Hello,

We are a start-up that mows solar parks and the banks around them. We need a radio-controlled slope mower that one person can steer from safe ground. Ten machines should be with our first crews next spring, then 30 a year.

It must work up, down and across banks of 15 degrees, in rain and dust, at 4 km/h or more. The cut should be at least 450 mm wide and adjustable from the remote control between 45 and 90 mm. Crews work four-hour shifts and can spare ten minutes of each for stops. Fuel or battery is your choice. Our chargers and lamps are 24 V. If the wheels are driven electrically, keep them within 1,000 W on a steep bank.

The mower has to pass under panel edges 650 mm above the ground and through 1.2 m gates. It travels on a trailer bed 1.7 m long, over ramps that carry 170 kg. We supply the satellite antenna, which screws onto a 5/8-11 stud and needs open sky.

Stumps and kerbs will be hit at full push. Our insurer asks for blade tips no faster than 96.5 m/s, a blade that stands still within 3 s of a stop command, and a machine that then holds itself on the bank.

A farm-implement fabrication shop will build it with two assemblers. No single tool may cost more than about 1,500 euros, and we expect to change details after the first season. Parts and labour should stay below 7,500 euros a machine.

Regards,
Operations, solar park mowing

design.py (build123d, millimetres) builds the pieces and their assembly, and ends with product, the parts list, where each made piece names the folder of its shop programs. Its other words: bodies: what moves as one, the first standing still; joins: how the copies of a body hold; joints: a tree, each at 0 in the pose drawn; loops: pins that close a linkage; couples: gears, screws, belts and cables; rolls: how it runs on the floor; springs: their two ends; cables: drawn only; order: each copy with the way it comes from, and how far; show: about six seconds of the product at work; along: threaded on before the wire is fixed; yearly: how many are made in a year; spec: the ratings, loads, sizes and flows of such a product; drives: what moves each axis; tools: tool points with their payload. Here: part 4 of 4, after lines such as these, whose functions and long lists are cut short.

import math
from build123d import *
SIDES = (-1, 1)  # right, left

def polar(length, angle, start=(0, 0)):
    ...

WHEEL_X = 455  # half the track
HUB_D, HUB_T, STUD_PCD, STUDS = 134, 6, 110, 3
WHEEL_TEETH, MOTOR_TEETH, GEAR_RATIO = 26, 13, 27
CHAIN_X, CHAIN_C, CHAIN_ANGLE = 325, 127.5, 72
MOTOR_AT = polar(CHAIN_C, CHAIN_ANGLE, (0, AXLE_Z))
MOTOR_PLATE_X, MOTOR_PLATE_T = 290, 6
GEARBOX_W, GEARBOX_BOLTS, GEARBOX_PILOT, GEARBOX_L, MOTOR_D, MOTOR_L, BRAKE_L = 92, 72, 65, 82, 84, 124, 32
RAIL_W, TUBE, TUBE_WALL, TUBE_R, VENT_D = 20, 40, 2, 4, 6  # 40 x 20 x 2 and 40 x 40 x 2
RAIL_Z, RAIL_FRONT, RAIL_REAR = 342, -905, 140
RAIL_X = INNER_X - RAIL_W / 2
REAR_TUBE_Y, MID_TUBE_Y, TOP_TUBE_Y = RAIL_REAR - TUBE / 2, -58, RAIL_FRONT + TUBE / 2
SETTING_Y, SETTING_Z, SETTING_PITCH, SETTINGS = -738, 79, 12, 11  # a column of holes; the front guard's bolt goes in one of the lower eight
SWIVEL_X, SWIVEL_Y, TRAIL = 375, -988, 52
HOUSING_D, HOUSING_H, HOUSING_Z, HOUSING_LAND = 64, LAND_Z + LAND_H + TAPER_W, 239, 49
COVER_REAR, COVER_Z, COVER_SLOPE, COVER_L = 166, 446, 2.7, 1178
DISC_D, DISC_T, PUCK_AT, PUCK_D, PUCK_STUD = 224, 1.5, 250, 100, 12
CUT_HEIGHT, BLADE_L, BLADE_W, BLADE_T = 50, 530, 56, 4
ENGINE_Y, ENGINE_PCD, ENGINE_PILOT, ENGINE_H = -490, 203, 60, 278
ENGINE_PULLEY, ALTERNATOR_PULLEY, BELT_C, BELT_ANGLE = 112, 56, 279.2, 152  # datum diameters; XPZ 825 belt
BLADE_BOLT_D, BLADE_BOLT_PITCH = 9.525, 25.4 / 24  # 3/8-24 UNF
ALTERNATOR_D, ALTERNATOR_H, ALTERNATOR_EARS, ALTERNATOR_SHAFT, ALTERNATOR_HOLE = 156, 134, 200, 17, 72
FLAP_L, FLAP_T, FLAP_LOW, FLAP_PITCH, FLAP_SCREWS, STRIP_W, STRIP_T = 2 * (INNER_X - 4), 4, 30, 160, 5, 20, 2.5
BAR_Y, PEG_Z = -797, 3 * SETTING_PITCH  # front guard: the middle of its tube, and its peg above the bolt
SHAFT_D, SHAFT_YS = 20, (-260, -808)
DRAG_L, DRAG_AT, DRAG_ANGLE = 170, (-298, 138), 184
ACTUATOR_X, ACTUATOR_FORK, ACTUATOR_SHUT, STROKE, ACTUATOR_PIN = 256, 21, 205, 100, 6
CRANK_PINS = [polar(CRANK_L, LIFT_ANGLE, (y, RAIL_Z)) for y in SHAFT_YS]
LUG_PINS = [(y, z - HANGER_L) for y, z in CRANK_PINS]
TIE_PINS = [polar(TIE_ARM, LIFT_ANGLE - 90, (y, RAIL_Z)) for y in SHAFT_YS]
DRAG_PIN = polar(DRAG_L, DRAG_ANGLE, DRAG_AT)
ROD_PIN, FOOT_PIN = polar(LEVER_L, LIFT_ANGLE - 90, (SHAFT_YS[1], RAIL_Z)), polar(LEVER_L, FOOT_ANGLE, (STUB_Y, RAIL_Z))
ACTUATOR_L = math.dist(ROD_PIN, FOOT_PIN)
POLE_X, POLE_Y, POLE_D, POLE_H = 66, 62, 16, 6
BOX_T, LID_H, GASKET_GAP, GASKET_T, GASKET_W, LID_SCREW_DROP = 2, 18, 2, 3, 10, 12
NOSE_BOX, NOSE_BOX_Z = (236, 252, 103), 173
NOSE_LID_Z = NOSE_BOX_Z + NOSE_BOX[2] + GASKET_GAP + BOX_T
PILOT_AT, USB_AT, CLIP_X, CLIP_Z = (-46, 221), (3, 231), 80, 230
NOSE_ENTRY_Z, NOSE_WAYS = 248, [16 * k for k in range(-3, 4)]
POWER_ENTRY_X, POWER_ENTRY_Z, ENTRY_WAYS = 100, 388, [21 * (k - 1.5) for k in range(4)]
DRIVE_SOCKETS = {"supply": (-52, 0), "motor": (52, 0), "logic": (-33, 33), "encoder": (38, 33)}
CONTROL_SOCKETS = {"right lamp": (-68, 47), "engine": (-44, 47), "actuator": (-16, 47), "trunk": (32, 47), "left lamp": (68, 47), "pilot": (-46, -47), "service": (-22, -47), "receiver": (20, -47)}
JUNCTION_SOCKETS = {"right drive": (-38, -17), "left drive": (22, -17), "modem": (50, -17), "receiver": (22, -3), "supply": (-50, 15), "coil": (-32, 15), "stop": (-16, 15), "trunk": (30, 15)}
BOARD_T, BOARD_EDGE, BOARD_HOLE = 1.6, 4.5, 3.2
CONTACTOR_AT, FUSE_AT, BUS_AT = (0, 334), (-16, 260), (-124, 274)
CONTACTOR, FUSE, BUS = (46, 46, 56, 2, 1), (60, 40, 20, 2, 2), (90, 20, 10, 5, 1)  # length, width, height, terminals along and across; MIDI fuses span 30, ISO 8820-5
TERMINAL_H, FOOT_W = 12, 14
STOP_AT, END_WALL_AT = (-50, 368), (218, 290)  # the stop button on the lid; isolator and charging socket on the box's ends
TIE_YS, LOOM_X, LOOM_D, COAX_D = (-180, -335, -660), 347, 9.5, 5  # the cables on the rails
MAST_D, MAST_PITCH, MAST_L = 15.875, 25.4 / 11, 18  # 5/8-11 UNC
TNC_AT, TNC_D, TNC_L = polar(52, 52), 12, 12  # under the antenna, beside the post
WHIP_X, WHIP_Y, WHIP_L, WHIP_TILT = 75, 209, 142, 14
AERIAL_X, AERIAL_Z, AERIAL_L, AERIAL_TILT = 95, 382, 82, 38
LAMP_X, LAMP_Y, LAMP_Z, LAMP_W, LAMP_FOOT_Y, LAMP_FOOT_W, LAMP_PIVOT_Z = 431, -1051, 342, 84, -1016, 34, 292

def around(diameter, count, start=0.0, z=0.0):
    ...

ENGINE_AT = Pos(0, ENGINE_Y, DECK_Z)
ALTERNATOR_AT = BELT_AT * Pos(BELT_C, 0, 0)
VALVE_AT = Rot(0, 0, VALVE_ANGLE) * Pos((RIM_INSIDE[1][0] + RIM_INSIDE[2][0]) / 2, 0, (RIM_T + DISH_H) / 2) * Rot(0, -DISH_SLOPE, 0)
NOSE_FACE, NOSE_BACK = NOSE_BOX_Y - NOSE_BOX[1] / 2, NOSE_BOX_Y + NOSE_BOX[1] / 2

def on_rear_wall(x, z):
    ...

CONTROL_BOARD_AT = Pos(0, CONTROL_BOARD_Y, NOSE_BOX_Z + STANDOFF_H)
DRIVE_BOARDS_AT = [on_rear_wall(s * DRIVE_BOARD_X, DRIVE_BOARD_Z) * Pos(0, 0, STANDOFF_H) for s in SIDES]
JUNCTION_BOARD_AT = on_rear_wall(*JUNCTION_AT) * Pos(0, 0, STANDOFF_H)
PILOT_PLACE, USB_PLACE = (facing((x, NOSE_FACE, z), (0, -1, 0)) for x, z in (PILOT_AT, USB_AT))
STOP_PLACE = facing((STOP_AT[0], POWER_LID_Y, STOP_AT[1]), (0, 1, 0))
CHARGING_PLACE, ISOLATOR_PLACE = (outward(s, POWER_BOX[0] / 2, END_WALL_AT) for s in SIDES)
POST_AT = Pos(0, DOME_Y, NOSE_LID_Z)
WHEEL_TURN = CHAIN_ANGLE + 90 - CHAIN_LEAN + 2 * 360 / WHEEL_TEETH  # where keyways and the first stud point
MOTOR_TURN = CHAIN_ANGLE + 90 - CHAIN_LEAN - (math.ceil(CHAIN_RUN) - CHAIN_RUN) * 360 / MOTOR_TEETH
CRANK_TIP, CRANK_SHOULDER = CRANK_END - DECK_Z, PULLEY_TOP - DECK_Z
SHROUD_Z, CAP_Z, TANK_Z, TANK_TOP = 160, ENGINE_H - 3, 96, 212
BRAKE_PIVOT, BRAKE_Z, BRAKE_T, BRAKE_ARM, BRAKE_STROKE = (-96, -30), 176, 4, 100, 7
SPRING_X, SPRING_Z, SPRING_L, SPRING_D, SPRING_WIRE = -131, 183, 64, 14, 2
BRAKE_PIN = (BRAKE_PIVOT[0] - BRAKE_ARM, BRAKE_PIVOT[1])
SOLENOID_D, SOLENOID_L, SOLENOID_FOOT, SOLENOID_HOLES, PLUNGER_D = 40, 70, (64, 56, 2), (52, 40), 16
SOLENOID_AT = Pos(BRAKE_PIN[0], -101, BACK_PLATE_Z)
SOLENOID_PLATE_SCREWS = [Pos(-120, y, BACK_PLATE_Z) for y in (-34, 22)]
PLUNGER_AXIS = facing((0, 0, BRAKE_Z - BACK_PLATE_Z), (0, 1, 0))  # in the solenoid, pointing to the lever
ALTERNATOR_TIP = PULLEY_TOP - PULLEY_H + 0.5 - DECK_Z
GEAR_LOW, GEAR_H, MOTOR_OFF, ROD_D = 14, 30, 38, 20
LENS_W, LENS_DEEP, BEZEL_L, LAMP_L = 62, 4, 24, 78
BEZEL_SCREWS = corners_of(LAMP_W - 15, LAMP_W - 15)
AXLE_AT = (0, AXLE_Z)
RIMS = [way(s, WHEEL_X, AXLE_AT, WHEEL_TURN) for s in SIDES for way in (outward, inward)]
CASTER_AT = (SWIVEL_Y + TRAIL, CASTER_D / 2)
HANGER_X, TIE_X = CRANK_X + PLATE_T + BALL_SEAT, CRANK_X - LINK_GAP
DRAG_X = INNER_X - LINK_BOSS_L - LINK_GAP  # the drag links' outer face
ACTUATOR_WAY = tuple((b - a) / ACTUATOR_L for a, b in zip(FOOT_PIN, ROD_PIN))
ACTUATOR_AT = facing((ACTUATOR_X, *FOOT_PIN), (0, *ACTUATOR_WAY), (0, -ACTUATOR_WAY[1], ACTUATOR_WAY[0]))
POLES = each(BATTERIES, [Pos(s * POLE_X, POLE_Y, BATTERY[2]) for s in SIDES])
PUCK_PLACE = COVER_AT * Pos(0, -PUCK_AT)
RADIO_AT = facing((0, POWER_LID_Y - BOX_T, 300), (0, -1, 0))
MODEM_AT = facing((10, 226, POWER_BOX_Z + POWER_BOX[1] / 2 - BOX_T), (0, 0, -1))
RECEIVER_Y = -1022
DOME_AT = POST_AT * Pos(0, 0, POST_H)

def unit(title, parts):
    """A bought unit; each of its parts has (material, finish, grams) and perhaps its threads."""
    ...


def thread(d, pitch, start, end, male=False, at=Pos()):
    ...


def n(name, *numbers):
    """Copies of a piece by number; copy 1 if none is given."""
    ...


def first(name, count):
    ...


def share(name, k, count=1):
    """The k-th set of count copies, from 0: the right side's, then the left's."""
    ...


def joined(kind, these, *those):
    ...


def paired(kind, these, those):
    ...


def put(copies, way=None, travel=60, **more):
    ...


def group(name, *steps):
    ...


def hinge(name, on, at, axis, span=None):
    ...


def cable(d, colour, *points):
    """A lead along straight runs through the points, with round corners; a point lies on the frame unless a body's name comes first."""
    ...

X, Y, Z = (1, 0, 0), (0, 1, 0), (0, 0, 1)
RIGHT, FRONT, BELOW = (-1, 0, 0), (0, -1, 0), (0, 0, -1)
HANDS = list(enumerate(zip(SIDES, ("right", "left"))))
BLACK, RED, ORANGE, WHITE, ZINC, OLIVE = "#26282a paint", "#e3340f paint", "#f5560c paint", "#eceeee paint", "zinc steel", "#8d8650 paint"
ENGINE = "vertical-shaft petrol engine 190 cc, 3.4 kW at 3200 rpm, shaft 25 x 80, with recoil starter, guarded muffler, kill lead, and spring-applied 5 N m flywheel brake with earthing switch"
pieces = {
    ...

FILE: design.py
    **unit(ENGINE, {
        "Engine crankcase": ("aluminium", "#4a4b4c paint", 5600, *[thread(8, 1.25, 0, 18, at=p) for p in around(ENGINE_PCD, 3, 90)], *[thread(6, 1, 0, 6, at=p) for p in SOLENOID_PLATE_SCREWS]),
        "Engine brake lever": ("steel with a lining", ZINC, 80), "Engine brake spring": ("spring steel", ZINC, 12),
        "Engine crankshaft": ("steel", "bright steel", 3400, thread(BLADE_BOLT_D, BLADE_BOLT_PITCH, CRANK_TIP, CRANK_TIP + 34)),
        "Engine shroud": ("PA6", "#16171a plastic", 1100), "Engine tank": ("HDPE", "#16171a plastic", 1300), "Engine muffler": ("steel", "dark grey steel", 600)}),
    **unit("sealed two-coil solenoid actuator 24 V, 90 N over 7 mm, 4 A to pull and 0.4 A to hold, with clevis", {"Solenoid body": ("steel and copper", ZINC, 520), "Solenoid plunger": ("steel", "bright steel", 115)}),
    **unit("self-exciting alternator 24 V 35 A with regulator", {
        "Alternator front shield": ("aluminium", "#dedad2 paint", 700), "Alternator stator": ("electrical steel", "#3b2f2c paint", 1300),
        "Alternator rear shield": ("aluminium", "#dedad2 paint", 900), "Alternator rotor": ("steel and copper", "bright steel", 1900, thread(8, 1.25, ALTERNATOR_TIP, ALTERNATOR_TIP + 18))}),
    **unit("sealed lead-acid battery 12 V 26 Ah", {"Battery": ("ABS and lead", "dark grey plastic", 8000)}),
    **unit("self-adhesive EPDM foam tape 25 x 3", {"Tray liner": ("foam", "black rubber", 11)}),
    **unit("rubber cover for a battery pole", {"Pole cover": ("rubber EPDM", "black rubber", 3)}),
    **unit("silicone gap pad 50 x 44 x 7, 3 W/m K", {"Heat pad": ("silicone", "grey rubber", 44)}),
    **unit("UV-stabilised black cable tie, 200 long and 4.8 wide", {"Cable tie": ("PA6", "black plastic", 1.5)}),
    **unit("DC contactor 24 V 100 A", {"Contactor": ("PA6", "light grey plastic", 350)}),
    **unit("two-way MIDI fuse holder with fuses of 80 A and 40 A", {"Main fuse": ("PA6", "black plastic", 90)}),
    **unit("insulated bus bar 100 A, five studs", {"Minus bar": ("PA6 and brass", "black plastic", 75)}),
    **unit("split cable entry frame 148 x 39, IP54, with grommets for seven cables", {"Front cable entry": ("PA6", "black plastic", 95)}),
    **unit("split cable entry frame 148 x 39, IP54, with grommets for four cables", {"Power cable entry": ("PA6", "black plastic", 95)}),
    **unit("sealed two-pole charging socket 24 V 10 A, 22 mm hole, with cap and fused lead", {
        "Charging socket": ("PA6", "black plastic", 25, thread(22, 1.5, 0, -28, True)), "Charging socket nut": ("PA6", "black plastic", 4, thread(22, 1.5, 0, 6))}),
    **unit("sealed mushroom emergency stop button, 22 mm hole, two break contacts", {
        "Stop button body": ("PA6", "yellow plastic", 14, thread(22, 1.5, -13, 0, True)), "Stop button head": ("PA6", "red plastic", 14), "Stop button nut": ("PA6", "grey plastic", 4, thread(22, 1.5, 0, 6)), "Stop button contacts": ("PA6", "grey plastic", 28)}),
    **unit("battery isolator switch 100 A with knob", {"Isolator": ("PA6", "black plastic", 90, thread(22, 1.5, -BOX_T, 14, True)), "Isolator nut": ("PA6", "black plastic", 4, thread(22, 1.5, 0, 6)), "Isolator knob": ("PA6", "red plastic", 8)}),
    **unit("radio receiver 2.4 GHz, 12 channels, 5 V", {"Radio receiver": ("ABS", "black plastic", 20)}),
    **unit("radio modem 915 MHz 100 mW, 5 V", {"Radio modem": ("aluminium", "aluminium", 35)}),
    **unit("RTK satellite receiver, two antennas, with inertial unit, 5 V", {"Satellite receiver": ("aluminium", "black paint", 110)}),
    **unit("tilting whip aerial 915 MHz, SMA bulkhead", {"Whip": ("TPU", "#1c1d20 plastic", 22, thread(6.35, 0.706, 0, -10, True))}),
    **unit("tilting aerial 2.4 GHz, SMA bulkhead", {"Short aerial": ("TPU", "white plastic", 12, thread(6.35, 0.706, 0, -10, True))}),
    **unit("SMA nut 1/4-36", {"Aerial nut": ("brass", "brass", 0.5, thread(6.35, 0.706, 0, 2.5))}),
    **unit("low satellite antenna, 100 mm, with an SMA socket in its M12 stud", {"Heading antenna": ("ASA", "#2a2f3d plastic", 160, thread(PUCK_STUD, 1, 0, -14, True))}),
    **unit("panel nut M12 x 1", {"Heading antenna nut": ("brass", "nickel", 7, thread(PUCK_STUD, 1, 0, 6))}),
    **unit("multi-band survey satellite antenna, 5/8-11 UNC, TNC", {
        "Satellite antenna base": ("aluminium", "#e6e6e2 paint", 420, thread(MAST_D, MAST_PITCH, 0, MAST_L + 3)), "Satellite antenna bumper": ("TPU", "#2d3246 plastic", 50), "Satellite antenna dome": ("ASA", "white plastic", 130)}),
    **unit("red LED pilot lamp 24 V 0.4 W, 22 mm hole", {"Pilot lamp": ("brass", "#4a2530 paint", 48, thread(22, 1, 0, -28, True)), "Pilot lens": ("PC", "#a01830 plastic", 1), "Pilot lamp nut": ("brass", "nickel", 4, thread(22, 1, 0, 3))}),
    **unit("sealed USB panel socket M12 with rubber cap", {"Service socket": ("PA6", "black plastic", 8, thread(12, 1, 0, -18, True)), "Service socket nut": ("PA6", "black plastic", 1, thread(12, 1, 0, 3))}),
    **unit("nylon P-clip 9 mm", {"Cable clip": ("PA6", "black plastic", 1)}),
    **unit("LED work lamp 24 V 16 W, 84 mm cube", {"Lamp body": ("aluminium", "#202226 paint", 380, *[thread(3, 0.5, -2.5, -13, at=p) for p in BEZEL_SCREWS]), "Lamp lens": ("PC", "#dde8f2 plastic", 35)}),
}


def bolted_balls(*numbers):
    return n("Rod end ball", *numbers) + n("Hanger washer", *numbers) + n("Hanger bolt", *numbers)


def spot(place, x=0, y=0, z=0):
    return tuple((place * Pos(x, y, z)).position)


HANGERS = [f"{end} {hand} hanger" for end in ("rear", "front") for hand in ("right", "left")]
bodies = {
    "frame": n("Side plate"),
    "rear shaft": n("Lift shaft", 1) + n("Crank", 1) + n("Bell crank", 1) + n("Pivot bush", 1) + bolted_balls(1, 2),
    "front shaft": n("Lift shaft", 2) + n("Crank", 2) + n("Bell crank", 2) + n("Pivot bush", 2) + bolted_balls(3, 4) + first("Actuator lever", 2) + n("Actuator pin", 2) + n("Actuator clip", 2),
    "tie rod": n("Tie rod") + n("Pivot screw", 1, 2),
    **{name: n("Hanger", k) + n("Rod end body", k, k + 4) + n("Hanger nut", k, k + 4) for k, name in enumerate(HANGERS, 1)},
    "actuator": n("Actuator housing") + n("Actuator motor"),
    "lift": n("Actuator rod"),
    "deck": [f"{name}-1" for name in ("Deck", "Baffle", "Engine crankcase", "Engine shroud", "Engine tank", "Engine muffler", "Engine brake spring", "Solenoid plate", "Solenoid body",
                                      "Alternator front shield", "Alternator stator", "Alternator rear shield", "Belt", "Belt guard", "Baffle gate", "Rear flap", "Clamp strip")]
    + first("Deck lug", 4) + bolted_balls(5, 6, 7, 8) + n("Link boss", 3, 4) + n("Pivot bush", 5, 6) + first("Engine bolt", 3) + first("Solenoid plate screw", 2) + first("Solenoid screw", 4)
    + first("Alternator bolt", 2) + first("Alternator washer", 2) + first("Alternator nut", 2) + first("Guard screw", 4) + first("Guard nut", 4) + first("Flap screw", FLAP_SCREWS) + first("Flap nut", FLAP_SCREWS),
    "brake release": n("Solenoid plunger"),
    "brake lever": n("Engine brake lever"),
    "blade": [f"{name}-1" for name in ("Engine crankshaft", "Crankshaft key", "Engine pulley", "Blade adapter", "Blade", "Blade washer", "Blade bolt")] + first("Blade pin", 2),
    "alternator": [f"{name}-1" for name in ("Alternator rotor", "Alternator key", "Alternator pulley", "Pulley washer", "Pulley bolt")],
}
joints = [
    hinge("actuator", "frame", (ACTUATOR_X, *FOOT_PIN), X, [-5, 5]),
    {"name": "lift", "type": "slide", "on": "actuator", "moves": "lift", "at": [ACTUATOR_X, *ROD_PIN], "axis": [0, -ACTUATOR_WAY[0], -ACTUATOR_WAY[1]], "range": [round(ACTUATOR_L - ACTUATOR_SHUT - STROKE, 1), round(ACTUATOR_L - ACTUATOR_SHUT - 0.1, 1)]},
    *[hinge(name, "frame", (0, y, RAIL_Z), X, [-10, 50]) for name, y in zip(("rear shaft", "front shaft"), SHAFT_YS)],
    hinge("tie rod", "front shaft", (TIE_X, *TIE_PINS[1]), X, [-50, 10]),
    *[hinge(name, name.split()[0] + " shaft", (SIDES[k % 2] * HANGER_X, *CRANK_PINS[k // 2]), X, [-52, 12]) for k, name in enumerate(HANGERS)],
    *[hinge(f"{hand} drag link", "frame", (s * DRAG_X, *DRAG_AT), X, [-18, 4]) for k, (s, hand) in HANDS],
    hinge("deck", "right drag link", (-DRAG_X, *DRAG_PIN), X, [-4, 18]),
    {"name": "brake release", "type": "slide", "on": "deck", "moves": "brake release", "at": spot(ENGINE_AT, *BRAKE_PIN, BRAKE_Z), "axis": FRONT, "range": [0, BRAKE_STROKE]},
    hinge("brake lever", "deck", spot(ENGINE_AT, *BRAKE_PIVOT, BRAKE_Z), Z, [0, 4.1]),
    hinge("blade", "deck", ENGINE_AT.position, BELOW) | {"after": {"brake release": BRAKE_STROKE}},
    hinge("alternator", "deck", ALTERNATOR_AT.position, BELOW),
]
loops = [
    {"between": ["lift", "front shaft"], "at": [ACTUATOR_X, *ROD_PIN], "axis": X},
    {"between": ["tie rod", "rear shaft"], "at": [TIE_X, *TIE_PINS[0]], "axis": X},
    *[{"between": [name, "deck"], "at": [SIDES[k % 2] * HANGER_X, *LUG_PINS[k // 2]], "axis": X} for k, name in enumerate(HANGERS)],
    {"between": ["left drag link", "deck"], "at": [DRAG_X, *DRAG_PIN], "axis": X},
    {"between": ["brake lever", "brake release"], "type": "slot", "at": spot(ENGINE_AT, *BRAKE_PIN, BRAKE_Z), "axis": Z, "along": X},
]
couples = [{"follows": "alternator", "drive": "blade", "between": ["Alternator pulley-1", "Engine pulley-1"], "belt": "Belt-1"}]
springs = [{"copy": "Engine brake spring-1", "from": ["brake lever", spot(ENGINE_AT, SPRING_X, BRAKE_PIVOT[1], SPRING_Z)], "to": ["deck", spot(ENGINE_AT, SPRING_X, BRAKE_PIVOT[1] + SPRING_L, SPRING_Z)]}]
drives = [
    {"joint": "lift", "by": ["Actuator housing-1", "Actuator rod-1"], "rated": 1500, "peak": 1500, "speed": 6, "brake": True},
    # At the crankshaft; the alternator takes up to 5.6 N m of it, so the processor slows the rover when the engine's speed sags.
    # The flywheel brake and 2 N m of drag stop 0.043 kg m2 from full speed in 2.1 s.
    {"joint": "blade", "by": ["Engine crankcase-1", "Engine crankshaft-1"], "rated": 10, "peak": 11.5, "speed": 3200 * 6, "brake": True},
    {"joint": "brake release", "by": ["Solenoid body-1", "Solenoid plunger-1"], "rated": 90, "peak": 90, "speed": 100},  # against 60 N of the brake's spring
]
joins = [
    *joined("weld", first("Side plate", 2), n("Rear tube"), n("Middle tube"), n("Nose tube")),  # MIG, in a jig
    *joined("weld", first("Rail", 2), n("Top tube")),
    *joined("weld", first("Motor plate", 2), n("Rear tube"), n("Middle tube")),
    *joined("weld", n("Top tube"), n("Cover stay")),
    *joined("weld", n("Nose tube"), first("Box ear", 2)),
    *joined("weld", n("Middle tube"), n("Battery tray")),
    *joined("weld", n("Actuator stub"), n("Rail", 2), first("Actuator foot", 2)),
    *joined("weld", n("Lift shaft", 1), n("Crank", 1), n("Bell crank", 1)),
    *joined("weld", n("Lift shaft", 2), n("Crank", 2), n("Bell crank", 2), first("Actuator lever", 2)),
    *joined("weld", n("Rear tube"), first("Box tab", 4)),
    *joined("weld", n("Deck"), n("Baffle"), first("Deck lug", 4), n("Link boss", 3, 4)),
    *joined("weld", n("Belt guard"), n("Baffle gate")),
    *joined("weld", n("Front guard"), first("Guard end", 2)),
    *joined("crimp", n("Front guard"), first("Flap rivet nut", FLAP_SCREWS)),
    *paired("press", first("Bell crank", 2) + first("Link boss", 4), first("Pivot bush", 6)),
    *joined("crimp", n("Middle tube"), n("Rivet nut", 1, 2)),
    *joined("crimp", n("Rear tube"), n("Rivet nut", 3, 4)),
    *joined("press", n("Blade adapter"), first("Blade pin", 2)),  # they shear at about 430 N m, before the crankshaft twists
    *joined("press", n("Front box"), first("Clinch nut", 4), first("Standoff", 6)),
    *joined("press", n("Power box"), share("Clinch nut", 1, 4), n("Standoff", *range(7, 21)), first("Clinch stud", 6)),
    *joined("glue", n("Front lid"), n("Front gasket")),  # self-adhesive
    *joined("glue", n("Power lid"), n("Power gasket"), n("Radio receiver")),  # the radios sit on foam tape
    *joined("glue", n("Power box"), n("Radio modem")),
    *joined("glue", n("Front box"), n("Satellite receiver")),
    *joined("glue", n("Battery tray"), n("Tray liner")),
    *joined("glue", n("Power box"), first("Heat pad", 2)),  # tacky
    *joined("glue", n("Front lid"), n("Antenna post")),  # bedded in sealant, which closes the three screw holes
    *paired("glue", first("Lamp body", 2), first("Lamp lens", 2)),  # the bezel screws clamp the lens on a gasket
    *joined("press", n("Isolator"), n("Isolator knob")),  # the knob is captive and turns a quarter in its switch
    *paired("press", n("Battery", 1, 1, 2, 2), first("Pole cover", 4)),
    # Every screw in a tapped hole has medium thread locker; only those that turn with a shaft are listed
    *paired("glue", first("Hub bolt", 2) + first("Stem bolt", 2) + n("Pulley bolt"), first("Axle", 2) + first("Stem", 2) + n("Alternator rotor")),
    *paired("snap", first("Actuator clip", 2), first("Actuator pin", 2)),
]

for k, (s, hand) in HANDS:
    one, two = (lambda *names: [c for name in names for c in share(name, k)]), (lambda *names: [c for name in names for c in share(name, k, 2)])
    bodies |= {
        f"{hand} wheel": one("Axle", "Sprocket key", "Hub key", "Wheel sprocket", "Wheel sprocket set screw", "Hub disc", "Hub boss", "Tyre", "Tyre valve", "Hub washer", "Hub bolt")
        + two("Axle bearing inner ring", "Axle bearing set screw", "Rim half") + share("Wheel bolt", k, STUDS) + share("Wheel nut", k, STUDS),
        f"{hand} pinion": one("Gearbox output", "Gearbox key", "Motor sprocket", "Motor sprocket set screw"),
        f"{hand} rotor": one("Motor rotor", "Brake disc"),
        f"{hand} swivel": one("Fork crown", "Stem", "Swivel spacer", "Stem washer", "Stem bolt", "Axle sleeve", "Caster bolt", "Caster nut") + two("Fork leg", "Swivel bearing inner ring", "Caster bearing inner ring", "Wheel spacer"),
        f"{hand} caster": one("Caster tyre", "Caster rim") + two("Caster bearing outer ring"),
        f"{hand} drag link": one("Drag link") + n("Pivot screw", 3 + k, 5 + k),
    }
    joints += [
        hinge(f"{hand} wheel", "frame", (s * WHEEL_X, *AXLE_AT), X),
        hinge(f"{hand} pinion", "frame", (s * CHAIN_X, *MOTOR_AT), X),
        hinge(f"{hand} rotor", "frame", (s * (MOTOR_PLATE_X - GEARBOX_L), *MOTOR_AT), X),
        hinge(f"{hand} swivel", "frame", (s * SWIVEL_X, SWIVEL_Y, HOUSING_Z), Z),
        hinge(f"{hand} caster", f"{hand} swivel", (s * SWIVEL_X, *CASTER_AT), X),
    ]
    couples += [
        {"follows": f"{hand} pinion", "drive": f"{hand} wheel", "between": one("Motor sprocket", "Wheel sprocket"), "belt": one("Chain")[0]},
        {"follows": f"{hand} rotor", "drive": f"{hand} pinion", "ratio": GEAR_RATIO, "between": one("Motor rotor", "Gearbox output"), "unit": True},
    ]
    # 1.27 N m x 54 x 0.82 at 21 A; the processor reads the drive board's shunt and holds the current to 35.5 A
    drives.append({"joint": f"{hand} wheel", "by": one("Motor stator", "Motor rotor"), "rated": 56, "peak": 95, "speed": 333, "brake": True})
    joins += [
        *joined("weld", one("Side plate"), one("Rail", "Caster plate", "Link boss")),
        *joined("weld", one("Caster gusset"), one("Caster plate", "Side plate"), n("Top tube")),
        *joined("weld", one("Rail"), two("Cover tab")),
        *joined("weld", one("Hub disc"), one("Hub boss")),
        *joined("weld", one("Fork crown"), one("Stem"), two("Fork leg")),
        *joined("press", one("Swivel housing"), two("Swivel bearing outer ring"), one("Swivel seal", "Dust cap")),
        *joined("press", one("Caster rim"), two("Caster bearing outer ring")),
        *joined("press", one("Lamp bracket"), one("Lamp nut")),
        *joined("weld", two("Rim half")[:1], two("Rim half")[1:]),
        *joined("press", two("Rim half")[:1], one("Tyre valve")),  # the stem is part of the inner tube and only passes the hole
        *joined("tie", one("Rail"), share("Cable tie", k, len(TIE_YS))),
    ]


def chassis_steps():
    yield put(n("Middle tube"))
    yield put(n("Battery tray"), FRONT)
    yield put(first("Motor plate", 2), Y, 80)
    yield put(n("Rear tube"), Y)
    yield group("nose tube", put(n("Nose tube")), put(first("Box ear", 2), FRONT))
    for k, (s, hand) in HANDS:
        yield put(share("Side plate", k), (s, 0, 0))
        yield put(share("Link boss", k), (-s, 0, 0), 20)
        yield put(n("Pivot bush", 3 + k), (-s, 0, 0), 20)
    yield put(["@nose tube"], FRONT, 200)
    yield put(first("Caster plate", 2), FRONT, 80)
    yield group("left rail", put(n("Rail", 2)), put(n("Actuator stub"), RIGHT), put(n("Actuator foot", 2), RIGHT), put(n("Actuator foot", 1), RIGHT))
    yield put(["@left rail"], Z, 150)
    yield put(n("Rail", 1), Z)
    yield put(n("Top tube"), Z)
    yield put(first("Caster gusset", 2), FRONT, 30)
    yield put(n("Cover stay"), Z)
    for k, (s, hand) in HANDS:
        yield put(share("Cover tab", k, 2), (s, 0, 0))
    yield put(first("Box tab", 4), Y)
    yield put(n("Rivet nut", 1, 2), FRONT, 20)
    yield put(n("Rivet nut", 3, 4), Y, 20)


def drive_steps(k, s, hand):
    out, back = (s, 0, 0), (-s, 0, 0)
    yield group(
        f"{hand} gearmotor",
        put([c for name in ("Gearbox housing", "Gearbox output", "Motor stator", "Motor rotor", "Brake body", "Brake disc", "Encoder") for c in share(name, k)]),
        put(share("Gearbox key", k), (0, *polar(1, MOTOR_TURN)), 20), put(share("Motor sprocket", k), out),
        put(share("Motor sprocket set screw", k), (0, *polar(1, MOTOR_TURN - 90 * s)), 20))
    yield put([f"@{hand} gearmotor"], path=[[-45 * s, 0, 0], [0, 0, 200]])
    yield put(share("Gearbox washer", k, 4), out, 12)
    yield put(n("Gearbox screw", 4 * k + 1, 4 * k + 2), path=[[24 * s, 0, 0], [0, 0, -300]])
    yield put(n("Gearbox screw", 4 * k + 3, 4 * k + 4), path=[[24 * s, 0, 0], [0, 0, 100]])
    yield group(
        f"{hand} axle", put(share("Axle", k)), put(share("Sprocket key", k), (0, *polar(1, WHEEL_TURN)), 20), put(share("Wheel sprocket", k), back, 100),
        put(share("Wheel sprocket set screw", k), (0, *polar(1, WHEEL_TURN - 90 * s)), 30))
    yield put([f"@{hand} axle"], BELOW, 200)
    for j, way in ((2 * k, out), (2 * k + 1, back)):
        yield put([c for part in ("housing", "outer ring", "inner ring") for c in share(f"Axle bearing {part}", j)], way, 100)
        yield put(share("Axle bearing washer", j, 4), way, 20)
        yield put(n("Axle bearing nut", 4 * j + 1, 4 * j + 4), Y, 120)
        yield put(n("Axle bearing nut", 4 * j + 2, 4 * j + 3), FRONT, 120)
        yield put(share("Axle bearing bolt", j, 4), way, 50)
        yield put(share("Axle bearing set screw", j), (0, 0, way[0]), 12)
    yield put(share("Chain", k), in_place="threaded")
    yield put(share("Lower chain guard", k), BELOW, 200)
    yield put(share("Upper chain guard", k), Z, 120)
    yield put(n("Chain guard screw", 1 + k), FRONT, 20)
    yield put(n("Chain guard screw", 3 + k), Y, 20)


def hanger_steps(k):
    """Both rod ends are screwed on to a gauge of 150, and then to level the blade."""
    yield put(n("Hanger", k))
    for j, way in ((k, Z), (k + 4, BELOW)):
        yield put(n("Hanger nut", j), way, 25)
        yield put(n("Rod end body", j) + n("Rod end ball", j), way, 20)


def lift_steps():
    for j, end in enumerate(("rear", "front")):
        yield group(
            f"{end} lift shaft", put(share("Lift shaft", j)), *[put(n("Actuator lever", m), X, 130) for m in (1, 2) if j],
            put(share("Crank", j), RIGHT), put(share("Bell crank", j), X), put(share("Pivot bush", j), RIGHT, 15),
            *[step for k, s in enumerate(SIDES, 2 * j + 1) for step in (
                put(n("Hanger washer", k), (s, 0, 0), 20), group(HANGERS[k - 1], *hanger_steps(k)), put([f"@{HANGERS[k - 1]}"], (s, 0, 0), 20),
                put(n("Hanger bolt", k), (s, 0, 0), 30), put(n("Shaft block", k), (s, 0, 0), 30))])
    yield put(n("Actuator housing") + n("Actuator motor") + n("Actuator rod"), path=[[0, -25, 0], [-70, 0, 0], [0, 110, 0], [0, 0, -300]])
    yield put(["@rear lift shaft"], Z, 250)
    yield put(["@front lift shaft"], path=[[0, 0, 35], [0, 80, 0], [0, 0, 250]])
    for k, s in enumerate(SIDES):
        yield put(share("Block nut", k, 2) + share("Block nut", k + 2, 2), Z)
        yield put(share("Block screw", k, 2) + share("Block screw", k + 2, 2), (s, 0, 0))
    yield put(n("Tie rod"), path=[[0, 60, 0], [0, 0, -300]])
    yield put(n("Pivot screw", 1, 2), path=[[24, 0, 0], [0, 55, 0], [0, 0, -300]])
    yield put(first("Actuator pin", 2), X, 42)
    yield put(first("Actuator clip", 2), FRONT, 15)


def deck_steps():
    yield group(
        "mowing deck", put(n("Deck")), put(n("Baffle"), BELOW), put(first("Deck lug", 4), Z),
        *[step for k, s in enumerate(SIDES) for step in (
            put(n("Link boss", 3 + k), (s, 0, 0), 20), put(n("Pivot bush", 5 + k), (s, 0, 0), 20), put(n("Pivot screw", 5 + k), (-s, 0, 0), 24), put(share("Drag link", k), (s, 0, 0), 20))],
        group(
            "engine", put([f"Engine {part}-1" for part in ("crankcase", "crankshaft", "shroud", "tank", "muffler", "brake lever", "brake spring")]),
            put(n("Solenoid plate"), BELOW, 20), put(first("Solenoid plate screw", 2), BELOW, 20), put(n("Solenoid body") + n("Solenoid plunger"), RIGHT), put(first("Solenoid screw", 4), Z, 45)),
        put(["@engine"], Z, 150), put(first("Engine bolt", 3), BELOW),
        put([f"Alternator {part}-1" for part in ("front shield", "stator", "rear shield", "rotor")], Z, 100),
        put(first("Alternator bolt", 2), BELOW), put(first("Alternator washer", 2), Z, 20), put(first("Alternator nut", 2), Z, 20),
        put(n("Alternator key"), (*polar(1, BELT_ANGLE), 0), 15), put(n("Alternator pulley"), BELOW), put(n("Pulley washer"), BELOW), put(n("Pulley bolt"), BELOW),
        put(n("Crankshaft key"), X, 15), put(n("Engine pulley"), BELOW, 100), put(n("Belt"), in_place="threaded"),
        group("belt case", put(n("Belt guard")), put(n("Baffle gate"), BELOW)),
        put(["@belt case"], BELOW, 120), put(first("Guard screw", 4), BELOW), put(n("Guard nut", 1, 2), path=[[0, 0, 12], [0, 300, 0]]), put(n("Guard nut", 3, 4), Z, 12),
        group("adapter", put(n("Blade adapter")), put(first("Blade pin", 2), BELOW, 30)), put(["@adapter"], BELOW, 100),
        put(n("Blade"), BELOW), put(n("Blade washer"), BELOW), put(n("Blade bolt"), BELOW),
        put(n("Rear flap"), Y), put(n("Clamp strip", 1), Y), put(first("Flap screw", FLAP_SCREWS), Y), put(first("Flap nut", FLAP_SCREWS), FRONT, 15))
    yield put(["@mowing deck"], BELOW, 450)
    yield put(n("Hanger washer", 5, 6, 7, 8), path=[[0, 35, 0], [0, 0, 300]])
    for k, s in enumerate(SIDES):
        yield put(n("Pivot screw", 3 + k), (s, 0, 0), 24)
        yield put(n("Hanger bolt", 5 + k), path=[[-30 * s, 0, 0], [0, 35, 0], [0, 0, 300]])
        yield put(n("Hanger bolt", 7 + k), path=[[-30 * s, 0, 0], [0, -400, 0]])
    yield group(
        "guard", put(n("Front guard")), put(n("Guard end", 1), RIGHT), put(n("Guard end", 2), X), put(first("Flap rivet nut", FLAP_SCREWS), FRONT, 20),
        put(n("Front flap"), FRONT), put(n("Clamp strip", 2), FRONT), put(share("Flap screw", 1, FLAP_SCREWS), FRONT))
    yield put(["@guard"], FRONT, 120)
    for k, s in enumerate(SIDES):
        yield put(share("Setting bolt", k) + share("Setting peg", k), (s, 0, 0), 20)


def caster_steps(k, s, hand):
    out, back, (a, b) = (s, 0, 0), (-s, 0, 0), (2 * k + 1, 2 * k + 2)
    rings = lambda name, j: n(f"{name} bearing outer ring", j) + n(f"{name} bearing inner ring", j)
    yield group(f"{hand} swivel housing", put(share("Swivel housing", k)), put(rings("Swivel", a), BELOW, 30), put(share("Swivel seal", k), BELOW, 20),
                put(share("Swivel spacer", k), Z, 40), put(rings("Swivel", b), Z, 30))
    yield put([f"@{hand} swivel housing"], BELOW)
    yield put(share("Swivel flange washer", k, 4), BELOW, 20)
    yield put(share("Swivel flange bolt", k, 4), BELOW, 20)
    yield group(f"{hand} caster wheel", put(share("Caster rim", k) + share("Caster tyre", k)), put(rings("Caster", a), out, 30), put(rings("Caster", b), back, 30),
                put(share("Axle sleeve", k), out, 90), put(n("Wheel spacer", a), out, 20), put(n("Wheel spacer", b), back, 20))
    yield group(f"{hand} fork", put(share("Fork crown", k)), put(share("Stem", k), Z, 20), put(n("Fork leg", a), RIGHT), put(n("Fork leg", b), X),
                put([f"@{hand} caster wheel"], BELOW, 150), put(share("Caster bolt", k), out, 110), put(share("Caster nut", k), back, 25))
    yield put([f"@{hand} fork"], BELOW, 80)
    for name in ("Stem washer", "Stem bolt", "Dust cap"):
        yield put(share(name, k), Z, 30)
    yield group(f"{hand} lamp bracket", put(share("Lamp bracket", k)), put(share("Lamp nut", k), back, 10))
    yield put([f"@{hand} lamp bracket"], Z, 30)
    yield put(share("Bracket screw", k), Z, 30)
    yield put(share("Lamp body", k) + share("Lamp lens", k), Z)
    yield put(share("Lamp bezel screw", k, 4), FRONT, 15)
    yield put(share("Lamp bolt", k), out)


def electrical_steps():
    yield put(n("Tray liner"), Z)
    yield put(first("Battery", 2), Z, 150)
    yield put(n("Battery clamp"), Z)
    yield put(n("Battery bolt"), Z, 160)
    yield put(n("Battery nut"), BELOW, 25)
    yield put(first("Pole cover", 4), Z, 15)
    yield group(
        "front box", put(n("Front box")), put(n("Clinch nut", 1, 2), X, 10), put(n("Clinch nut", 3, 4), RIGHT, 10), put(first("Standoff", 6), BELOW, 12),
        put(n("Front cable entry"), FRONT, 20), put(n("Entry screw", 1, 2), FRONT, 40), put(n("Entry nut", 1, 2), Y, 15),
        put(n("Pilot lamp") + n("Pilot lens"), FRONT), put(n("Pilot lamp nut"), Y, 35),
        put(n("Service socket"), FRONT), put(n("Service socket nut"), Y, 25), put(first("Clip screw", 2), FRONT, 20), put(first("Cable clip", 2), Y, 20), put(first("Clip nut", 2), Y, 20),
        put(n("Control board"), Z, 120), put(first("Board screw", 6), Z, 20), put(n("Satellite receiver"), Z, 120))
    yield put(["@front box"], FRONT, 300)
    for k, s in enumerate(SIDES):
        yield put(share("Front box screw", k, 2), (s, 0, 0), 20)
        yield put(share("Front box nut", k, 2), path=[[-15 * s, 0, 0], [0, 0, 100]])
    yield group("front lid", put(n("Front lid")), put(n("Front gasket"), BELOW, 30), put(n("Antenna post"), Z, 30), put(first("Post screw", 3), BELOW, 30))
    yield put(["@front lid"], path=[[0, 0, 20], [0, -300, 0]])
    yield put([f"Satellite antenna {part}-1" for part in ("base", "bumper", "dome")], Z, 150)
    yield group(
        "power box", put(n("Power box")), put(n("Clinch nut", 5, 6), X, 10), put(n("Clinch nut", 7, 8), RIGHT, 10), put(n("Standoff", *range(7, 21)), FRONT, 12), put(first("Clinch stud", 6), FRONT, 15),
        put(first("Power cable entry", 2), FRONT, 20), put(n("Entry screw", 3, 4, 5, 6), FRONT, 40), put(n("Entry nut", 3, 4, 5, 6), Y, 15),
        put(first("Heat pad", 2), Y, 130), put(first("Drive board", 2) + n("Junction board"), Y, 130), put(n("Board screw", *range(7, 21)), Y, 20),
        put(n("Contactor") + n("Main fuse") + n("Minus bar"), Y, 130), put(first("Stud nut", 6), Y, 15), put(first("Whip", 2), Z, 20), put(n("Aerial nut", 1, 2), BELOW, 15), put(n("Radio modem"), BELOW, 20),
        put(n("Isolator"), RIGHT, 30), put(n("Isolator nut"), X, 20), put(n("Isolator knob"), X, 20), put(n("Charging socket"), RIGHT, 40), put(n("Charging socket nut"), X, 35))
    yield put(["@power box"], Y, 100)
    yield put(first("Power box washer", 4), Y, 130)
    yield put(first("Power box bolt", 4), Y, 130)
    yield group(
        "power lid", put(n("Power lid")), put(n("Power gasket"), FRONT, 30), put(n("Stop button body") + n("Stop button head"), Y, 30), put(n("Stop button nut"), FRONT, 20), put(n("Stop button contacts"), FRONT, 20),
        put(n("Radio receiver"), FRONT, 30), put(first("Short aerial", 2), Y, 20), put(n("Aerial nut", 3, 4), FRONT, 15))
    yield put(["@power lid"], Y, 80)
    yield put(n("Lid screw", 1, 2, 5, 6), RIGHT, 15)
    yield put(n("Lid screw", 3, 4, 7, 8), X, 15)
    yield put(first("Cable tie", 2 * len(TIE_YS)), in_place="tied")


def cover_steps():
    yield group("cover", put(n("Cover")), put(n("Ground disc"), Z, 20), put(n("Heading antenna"), (0, *polar(1, 90 + COVER_SLOPE)), 30), put(n("Heading antenna nut"), (0, *polar(1, COVER_SLOPE - 90)), 20))
    yield put(["@cover"], path=[[0, 0, 4], [0, 16, 0], [0, 0, 320]])
    for numbers, way in (((1, 2), RIGHT), ((3, 4), X), ((5,), (0, *polar(1, 90 + COVER_SLOPE)))):
        yield put(n("Cover washer", *numbers), way, 10)
        yield put(n("Cover screw", *numbers), way, 20)


def wheel_steps(k, s, hand):
    out, back = (s, 0, 0), (-s, 0, 0)
    yield group(f"{hand} hub", put(share("Hub disc", k)), put(share("Hub boss", k), back))
    yield group(
        f"{hand} rear wheel", put(n("Rim half", 2 * k + 1)), put(n("Rim half", 2 * k + 2), back, 80), put(share("Tyre valve", k), Plane(RIMS[2 * k] * VALVE_AT).z_dir * -1, 40),
        put(share("Tyre", k), in_place="opened"),  # its beads are levered over the flange
        put([f"@{hand} hub"], out, 110), put(share("Wheel bolt", k, STUDS), out), put(share("Wheel nut", k, STUDS), back, 20))
    yield put(share("Hub key", k), (0, *polar(1, WHEEL_TURN)), 20)
    yield put([f"@{hand} rear wheel"], out, 120)
    yield put(share("Hub washer", k), out)
    yield put(share("Hub bolt", k), out)


def for_both(steps):
    return [step for k, (s, hand) in HANDS for step in steps(k, s, hand)]


def terminal(at, block, k, row=0):
    """The top of a terminal in the power box; k counts from the right and row from above."""
    length, width, height, along, across = block
    return spot(on_rear_wall(*at), length * ((k + 0.5) / along - 0.5), width * ((row + 0.5) / across - 0.5), BOX_T + height + TERMINAL_H)


def drive_socket(k, name, pole=0):
    return spot(DRIVE_BOARDS_AT[k] * Pos(*DRIVE_SOCKETS[name]), 0, 3.6 * pole, BOARD_T)


def control_socket(name):
    return spot(CONTROL_BOARD_AT, *CONTROL_SOCKETS[name], BOARD_T)


def junction_socket(name, x=0):
    return spot(JUNCTION_BOARD_AT * Pos(*JUNCTION_SOCKETS[name]), x, 0, BOARD_T)


def arch(start, y, end, *by):
    """In the power box: out toward the lid as far as y, across by these (x, z), and back to the end."""
    return start, (start[0], y, start[2]), *[(x, y, z) for x, z in by], (end[0], y, end[2]), end


POWER_WAYS = [s * POWER_ENTRY_X + x for s in SIDES for x in ENTRY_WAYS]


def into_power_box(way, y, end, *by):
    return arch((POWER_WAYS[way], RAIL_REAR - 55, POWER_ENTRY_Z), y, end, *by)


def into_front_box(way, end, behind=70):
    x = NOSE_WAYS[way]
    return (x, NOSE_BACK + behind, NOSE_ENTRY_Z), (x, end[1], NOSE_ENTRY_Z), end


def mirrored(side, *points):
    return [(side * x, y, z) for x, y, z in points]


MINUS, INNER_RIGHT, INNER_LEFT, PLUS = (spot(pole, z=POLE_H / 2 + 1) for pole in POLES)
ALTERNATOR_SOCKET = spot(ALTERNATOR_AT, -20, 0, ALTERNATOR_H + 10)
ISOLATOR_IN, ISOLATOR_OUT = (spot(ISOLATOR_PLACE, 8 * s, 10 * s, -44) for s in SIDES)
STOP_TERMINALS, RADIO_SOCKET, MODEM_SOCKET = spot(STOP_PLACE, z=-47), spot(RADIO_AT, 0, 11, 20), spot(MODEM_AT, 0, 14, 21)
SWITCHED, LIVE = (terminal(CONTACTOR_AT, CONTACTOR, k) for k in (0, 1))  # the contactor's output and input
FUSED_80, FUSED_40 = (terminal(FUSE_AT, FUSE, 1, row) for row in (0, 1))  # the two studs opposite are bridged

SOLENOID_END, BRAKE_SWITCH = spot(ENGINE_AT * SOLENOID_AT * PLUNGER_AXIS, z=-SOLENOID_L / 2), spot(ENGINE_AT, -100, -44, SHROUD_Z - 3)
LOOM_Z, COAX_X, COAX_Z, BEHIND_BOX = RAIL_Z + (TUBE + LOOM_D) / 2, -RAIL_X - COAX_D, RAIL_Z + (TUBE + COAX_D) / 2, NOSE_BACK + 70


def to_receiver(side, way):
    """A coaxial lead along the front box's wall and through its clip."""
    y, z = NOSE_FACE + BOX_T + 6, CLIP_Z + 13
    return *into_front_box(way, (0, -900, 0))[:2], *mirrored(side, (106, -970, z), (106, y, z), (30, y, z), (30, RECEIVER_Y - 8, z), (30, RECEIVER_Y - 8, NOSE_BOX_Z + 20))


# Supply rails; all are below 30 V, and the minus side returns by its own leads
#   24 V battery, two 12 V 26 Ah in series: 80 A fuse, isolator, then the contactor; sleeved 10 mm2 leads
#   24 V charge, 35 A from the alternator or 10 A from the charging socket, through the 40 A fuse to the battery, ahead of the isolator; 2 x 4 mm2
#   24 V drives, 2 x 21 A (2 x 35.5 A peak) from the contactor to both drive boards; 6 mm2 leads
#   24 V lift, 3.2 A from the contactor's output through the junction board's 5 A fuse and the trunk (8 x 0.75 and 16 x 0.14 mm2) to the control board
#   24 V control, 3.4 A (7 A while the solenoid pulls) from the contactor's input through the junction board's 7.5 A fuse and the trunk to the control board
#   24 V stop, 1.5 A of that through the stop button: wheel brakes, gate drivers, ignition relay and brake solenoid; no motor can feed it back
#   5 V, 1 A from the control board's converter: processor, radios and satellite receiver take 0.5 A; 3.3 V from the processor: encoders
# Loads and inputs
#   wheel motors: the H-bridge of each drive board, by the motor cable (2 x 4 mm2)
#   wheel brakes and encoders: the control board's brake switch and counter inputs, by trunk, junction board, drive board and encoder cable (6 cores)
#   lift actuator with its potentiometer: the control board's bridge and analogue input, by the actuator cable (5 cores)
#   engine: one relay of the control board earths the ignition unless it is held open, and a second feeds the brake solenoid, by the engine cable (4 cores);
#     if that cable breaks, the brake falls on and its own switch earths the ignition. The ignition's pulses give the processor the engine's speed
#   lamps and pilot lamp: the control board's low-side switches, each by its own cable (2 cores)
#   stop button: one contact lies in series with the contactor's coil and so cuts wheels and lift, the other breaks the stop rail; 4 cores from the junction board
#   radio receiver and modem: the control board's serial inputs, by junction board and trunk; satellite receiver: by its own cable
CHARGE_SPLIT = (POWER_WAYS[0], RAIL_REAR + 22, POWER_ENTRY_Z)
cables = [
    cable(6, "black", INNER_RIGHT, INNER_LEFT),
    cable(6, "red", PLUS, (PLUS[0], -30, PLUS[2]), (POWER_WAYS[4], -30, POWER_ENTRY_Z), *into_power_box(4, 236, terminal(FUSE_AT, FUSE, 0), (POWER_WAYS[4], 350))[1:]),
    cable(6, "black", MINUS, (MINUS[0], -30, MINUS[2]), (POWER_WAYS[3], -30, POWER_ENTRY_Z), *into_power_box(3, 204, terminal(BUS_AT, BUS, 4))[1:]),
    cable(6, "red", *arch(FUSED_80, ISOLATOR_IN[1], ISOLATOR_IN, (100, ISOLATOR_IN[2]))[:-1]),
    cable(6, "red", *arch(LIVE, ISOLATOR_OUT[1], ISOLATOR_OUT, (100, ISOLATOR_OUT[2]))[:-1]),
    *[cable(5, "red", *arch(SWITCHED, 219, drive_socket(k, "supply", -1), *by)) for k, by in enumerate(([], [(10, 355)]))],
    cable(5, "black", *arch(terminal(BUS_AT, BUS, 1), 195, drive_socket(0, "supply", 1))),
    cable(5, "black", *arch(terminal(BUS_AT, BUS, 3), 192, drive_socket(1, "supply", 1), (-70, 298), (48, 298))),
    # alternator, along the right rail; its two cores part inside the box, where the charging socket's join them
    cable(LOOM_D, "black", ("deck", *ALTERNATOR_SOCKET), ("deck", *ALTERNATOR_SOCKET[:2], 335), (-275, -440, 350), (-LOOM_X, -440, LOOM_Z), (-LOOM_X, -70, LOOM_Z), (-LOOM_X, 0, 404), (POWER_WAYS[0], 0, 404), (POWER_WAYS[0], 80, POWER_ENTRY_Z), CHARGE_SPLIT),
    cable(4, "black", *arch(CHARGE_SPLIT, 186, terminal(BUS_AT, BUS, 0), (-168, 350))),
    cable(4, "red", *arch(CHARGE_SPLIT, 212, FUSED_40, (-60, 250))),
    *[cable(3, colour, *arch(end, END_WALL_AT[0] + 4 * s, spot(CHARGING_PLACE, 4 * s, 0, -30), (-140, END_WALL_AT[1]))[:-1]) for s, colour, end in ((-1, "black", terminal(BUS_AT, BUS, 0)), (1, "red", FUSED_40))],
    # wheel motors, brakes and encoders
    *[cable(9, "black", (s * POWER_WAYS[6], MOTOR_AT[0] + 15, 379), (s * POWER_WAYS[6], 70, 379), (s * POWER_WAYS[6], 102, POWER_ENTRY_Z), *into_power_box(1 + 5 * k, 205, drive_socket(k, "motor"))[1:]) for k, s in enumerate(SIDES)],
    *[cable(5, "grey", *mirrored(s, (45, MOTOR_AT[0] + 9, 359), (45, 66, 359), (POWER_WAYS[5], 94, POWER_ENTRY_Z)), *into_power_box(2 + 3 * k, 180, drive_socket(k, "encoder"))[1:]) for k, s in enumerate(SIDES)],
    # trunk, along the left rail, and the junction board's leads
    cable(LOOM_D, "black", *into_front_box(4, control_socket("trunk"))[::-1], (NOSE_WAYS[4], BEHIND_BOX, LOOM_Z), (NOSE_WAYS[4], -850, LOOM_Z), (LOOM_X, -850, LOOM_Z), (LOOM_X, -70, LOOM_Z),
          (LOOM_X, 0, 404), (POWER_WAYS[7], 0, 404), *into_power_box(7, 194, junction_socket("trunk"))),
    *[cable(3, colour, *arch(junction_socket("supply", x), y, end)) for x, y, colour, end in ((2, 230, "red", LIVE), (0, 226, "red", SWITCHED), (-2, 200, "black", terminal(BUS_AT, BUS, 2)))],
    cable(3.5, "grey", *arch(junction_socket("coil"), 184, (CONTACTOR[0] / 2, 184, 345), (70, 345))[:-1]),
    cable(5, "grey", *arch(junction_socket("left drive"), 185, drive_socket(1, "logic"))),
    cable(5, "grey", *arch(junction_socket("right drive"), 186, drive_socket(0, "logic"), (30, 289), (-90, 289))),
    cable(4.5, "grey", *arch(junction_socket("modem"), 174, (MODEM_SOCKET[0], 174, 372), (100, 372))[:-1], (*MODEM_SOCKET[:2], 372), MODEM_SOCKET),
    # the leads to the lid lie in loops, so that it can be set down 250 from the box
    cable(4.5, "grey", *arch(junction_socket("stop"), 242, (-150, 242, 350), (-150, 247))[:-1], (-150, 200, 360), (STOP_AT[0], 200, STOP_AT[1]), STOP_TERMINALS),
    cable(4.5, "grey", *arch(junction_socket("receiver"), 232, RADIO_SOCKET, (-120, 256), (-120, RADIO_SOCKET[2]))),
    *[cable(2.5, "black", *mirrored(s, (26, 259, 300), (60, 259, 300), (60, 259, 262), (140, 259, 262), (140, 259, AERIAL_Z), (AERIAL_X + 3, 261, AERIAL_Z))) for s in SIDES],
    *[cable(2.5, "black", spot(MODEM_AT, 30 * s, 0, 6), (s * 56, 220, 404), (s * (WHIP_X - 3), WHIP_Y + 1, 404)) for s in SIDES],
    # satellite antennas and receiver; the heading antenna's lead has a plug, and a loop that lets the cover be lifted to reach it
    cable(COAX_D, "black", spot(PUCK_PLACE, -PUCK_STUD / 2, 0, -11), (-50, -80, 422), (-50, 90, 425), (-270, 90, 425), (-270, -60, 420), (COAX_X, -100, 400), (COAX_X, -140, COAX_Z), (COAX_X, -690, COAX_Z),
          (-LOOM_X, -740, COAX_Z), (-LOOM_X, -850, COAX_Z), (NOSE_WAYS[1], -850, COAX_Z), (NOSE_WAYS[1], BEHIND_BOX, COAX_Z), *to_receiver(-1, 1)),
    cable(COAX_D, "black", spot(DOME_AT, *TNC_AT, -TNC_L), spot(POST_AT, *TNC_AT, 8), (NOSE_WAYS[5], -900, NOSE_LID_Z + 8), (NOSE_WAYS[5], BEHIND_BOX, NOSE_LID_Z + 8), *to_receiver(1, 5)),
    cable(4, "grey", (0, RECEIVER_Y + 21, NOSE_BOX_Z + 25), (0, RECEIVER_Y + 21, 222), (*control_socket("receiver")[:2], 222), control_socket("receiver")),
    # front panel, engine, actuator and lamps
    cable(3.5, "grey", spot(PILOT_PLACE, z=-30), (*control_socket("pilot")[:2], PILOT_AT[1]), control_socket("pilot")),
    cable(4, "grey", spot(USB_PLACE, z=-18), spot(USB_PLACE, z=-34), (-22, -1030, USB_AT[1]), (*control_socket("service")[:2], USB_AT[1]), control_socket("service")),
    cable(6.5, "black", ("deck", *SOLENOID_END), ("deck", SOLENOID_END[0], -690, SOLENOID_END[2]), (-200, -715, 225), (NOSE_WAYS[2], -715, 225), *into_front_box(2, control_socket("engine"))),
    cable(4, "black", ("deck", *BRAKE_SWITCH), ("deck", BRAKE_SWITCH[0], BRAKE_SWITCH[1] - 12, BRAKE_SWITCH[2]), ("deck", -142, -590, 306), ("deck", -142, SOLENOID_END[1] - 25, 315),
          *[("deck", SOLENOID_END[0] + 9, SOLENOID_END[1] - gap, SOLENOID_END[2]) for gap in (25, 0)]),  # the ignition's two cores run on from the solenoid's terminals
    cable(6, "black", ("actuator", *spot(ACTUATOR_AT, -MOTOR_OFF, 0, GEAR_LOW + GEAR_H + 58)), ("actuator", *spot(ACTUATOR_AT, -MOTOR_OFF, 0, 165)), (170, -715, 225), *into_front_box(3, control_socket("actuator"), 115)),
    *[cable(5, "black", *mirrored(s, (LAMP_X, LAMP_Y + LAMP_L - 1, 332), (LAMP_X, -935, 330), (420, -890, 296), (395, -822, 310), (345, -822, 310), (312, TOP_TUBE_Y, 310), (NOSE_WAYS[6], TOP_TUBE_Y, 305), (NOSE_WAYS[6], BEHIND_BOX, 305)),
            *into_front_box(6 * k, control_socket(f"{hand} lamp"))) for k, (s, hand) in HANDS],
]

product = {
    "name": "Hybrid mowing",
    "yearly": 30,
    "pieces": pieces,
    "bodies": bodies,
    "joins": joins,
    "joints": joints,
    "loops": loops,
    "couples": couples,
    "springs": springs,
    "drives": drives,
    "tools": [{"on": "Blade-1", "at": [0, ENGINE_Y, CUT_HEIGHT], "payload_kg": 0}],
    "rolls": {"along": list(FRONT), "wheels": [[f"{hand} {joint}", f"{tyre}-{k + 1}"] for joint, tyre in (("wheel", "Tyre"), ("caster", "Caster tyre")) for k, (s, hand) in HANDS]},
    "cables": cables,
    "order": [*chassis_steps(), *for_both(drive_steps), *lift_steps(), *deck_steps(), *for_both(caster_steps), *electrical_steps(), *for_both(wheel_steps), *cover_steps()],
    "show": [
        {"move": {"lift": 80, "brake release": BRAKE_STROKE}, "seconds": 1.2},
        {"move": {"roll": 500, "blade": 720}, "seconds": 1.2},
        {"move": {"lift": -15, "blade": 1440}, "seconds": 1.2},
        {"light": True, "seconds": 0.3},
        {"move": {"roll": 1500, "blade": 3600}, "seconds": 2, "steady": True},
        {"move": {"roll": 1380, "right swivel": 180, "left swivel": 180, "blade": 4320}, "seconds": 0.8},
        {"move": {"roll": 1000, "blade": 5400}, "seconds": 1},
        {"move": {"brake release": 0}, "seconds": 0.2},
    ],
    "spec": {
        "grams": 130000, "volts": 24, "watts": 1000,
        # a wheel's peak torque, the actuator's full force, and the drives' peak push with a caster at a kerb or the guard at a stump
        "loads": [
            {"joint": "right wheel", "newton_metres": 95}, {"joint": "lift", "newtons": 1500}, {"on": "Caster tyre-1", "newtons": 970, "way": list(Y)},
            {"on": "Front guard-1", "newtons": 900, "way": list(Y), "at": [0, BAR_Y - RAIL_W / 2, SETTING_Z]},
        ],
    },
}
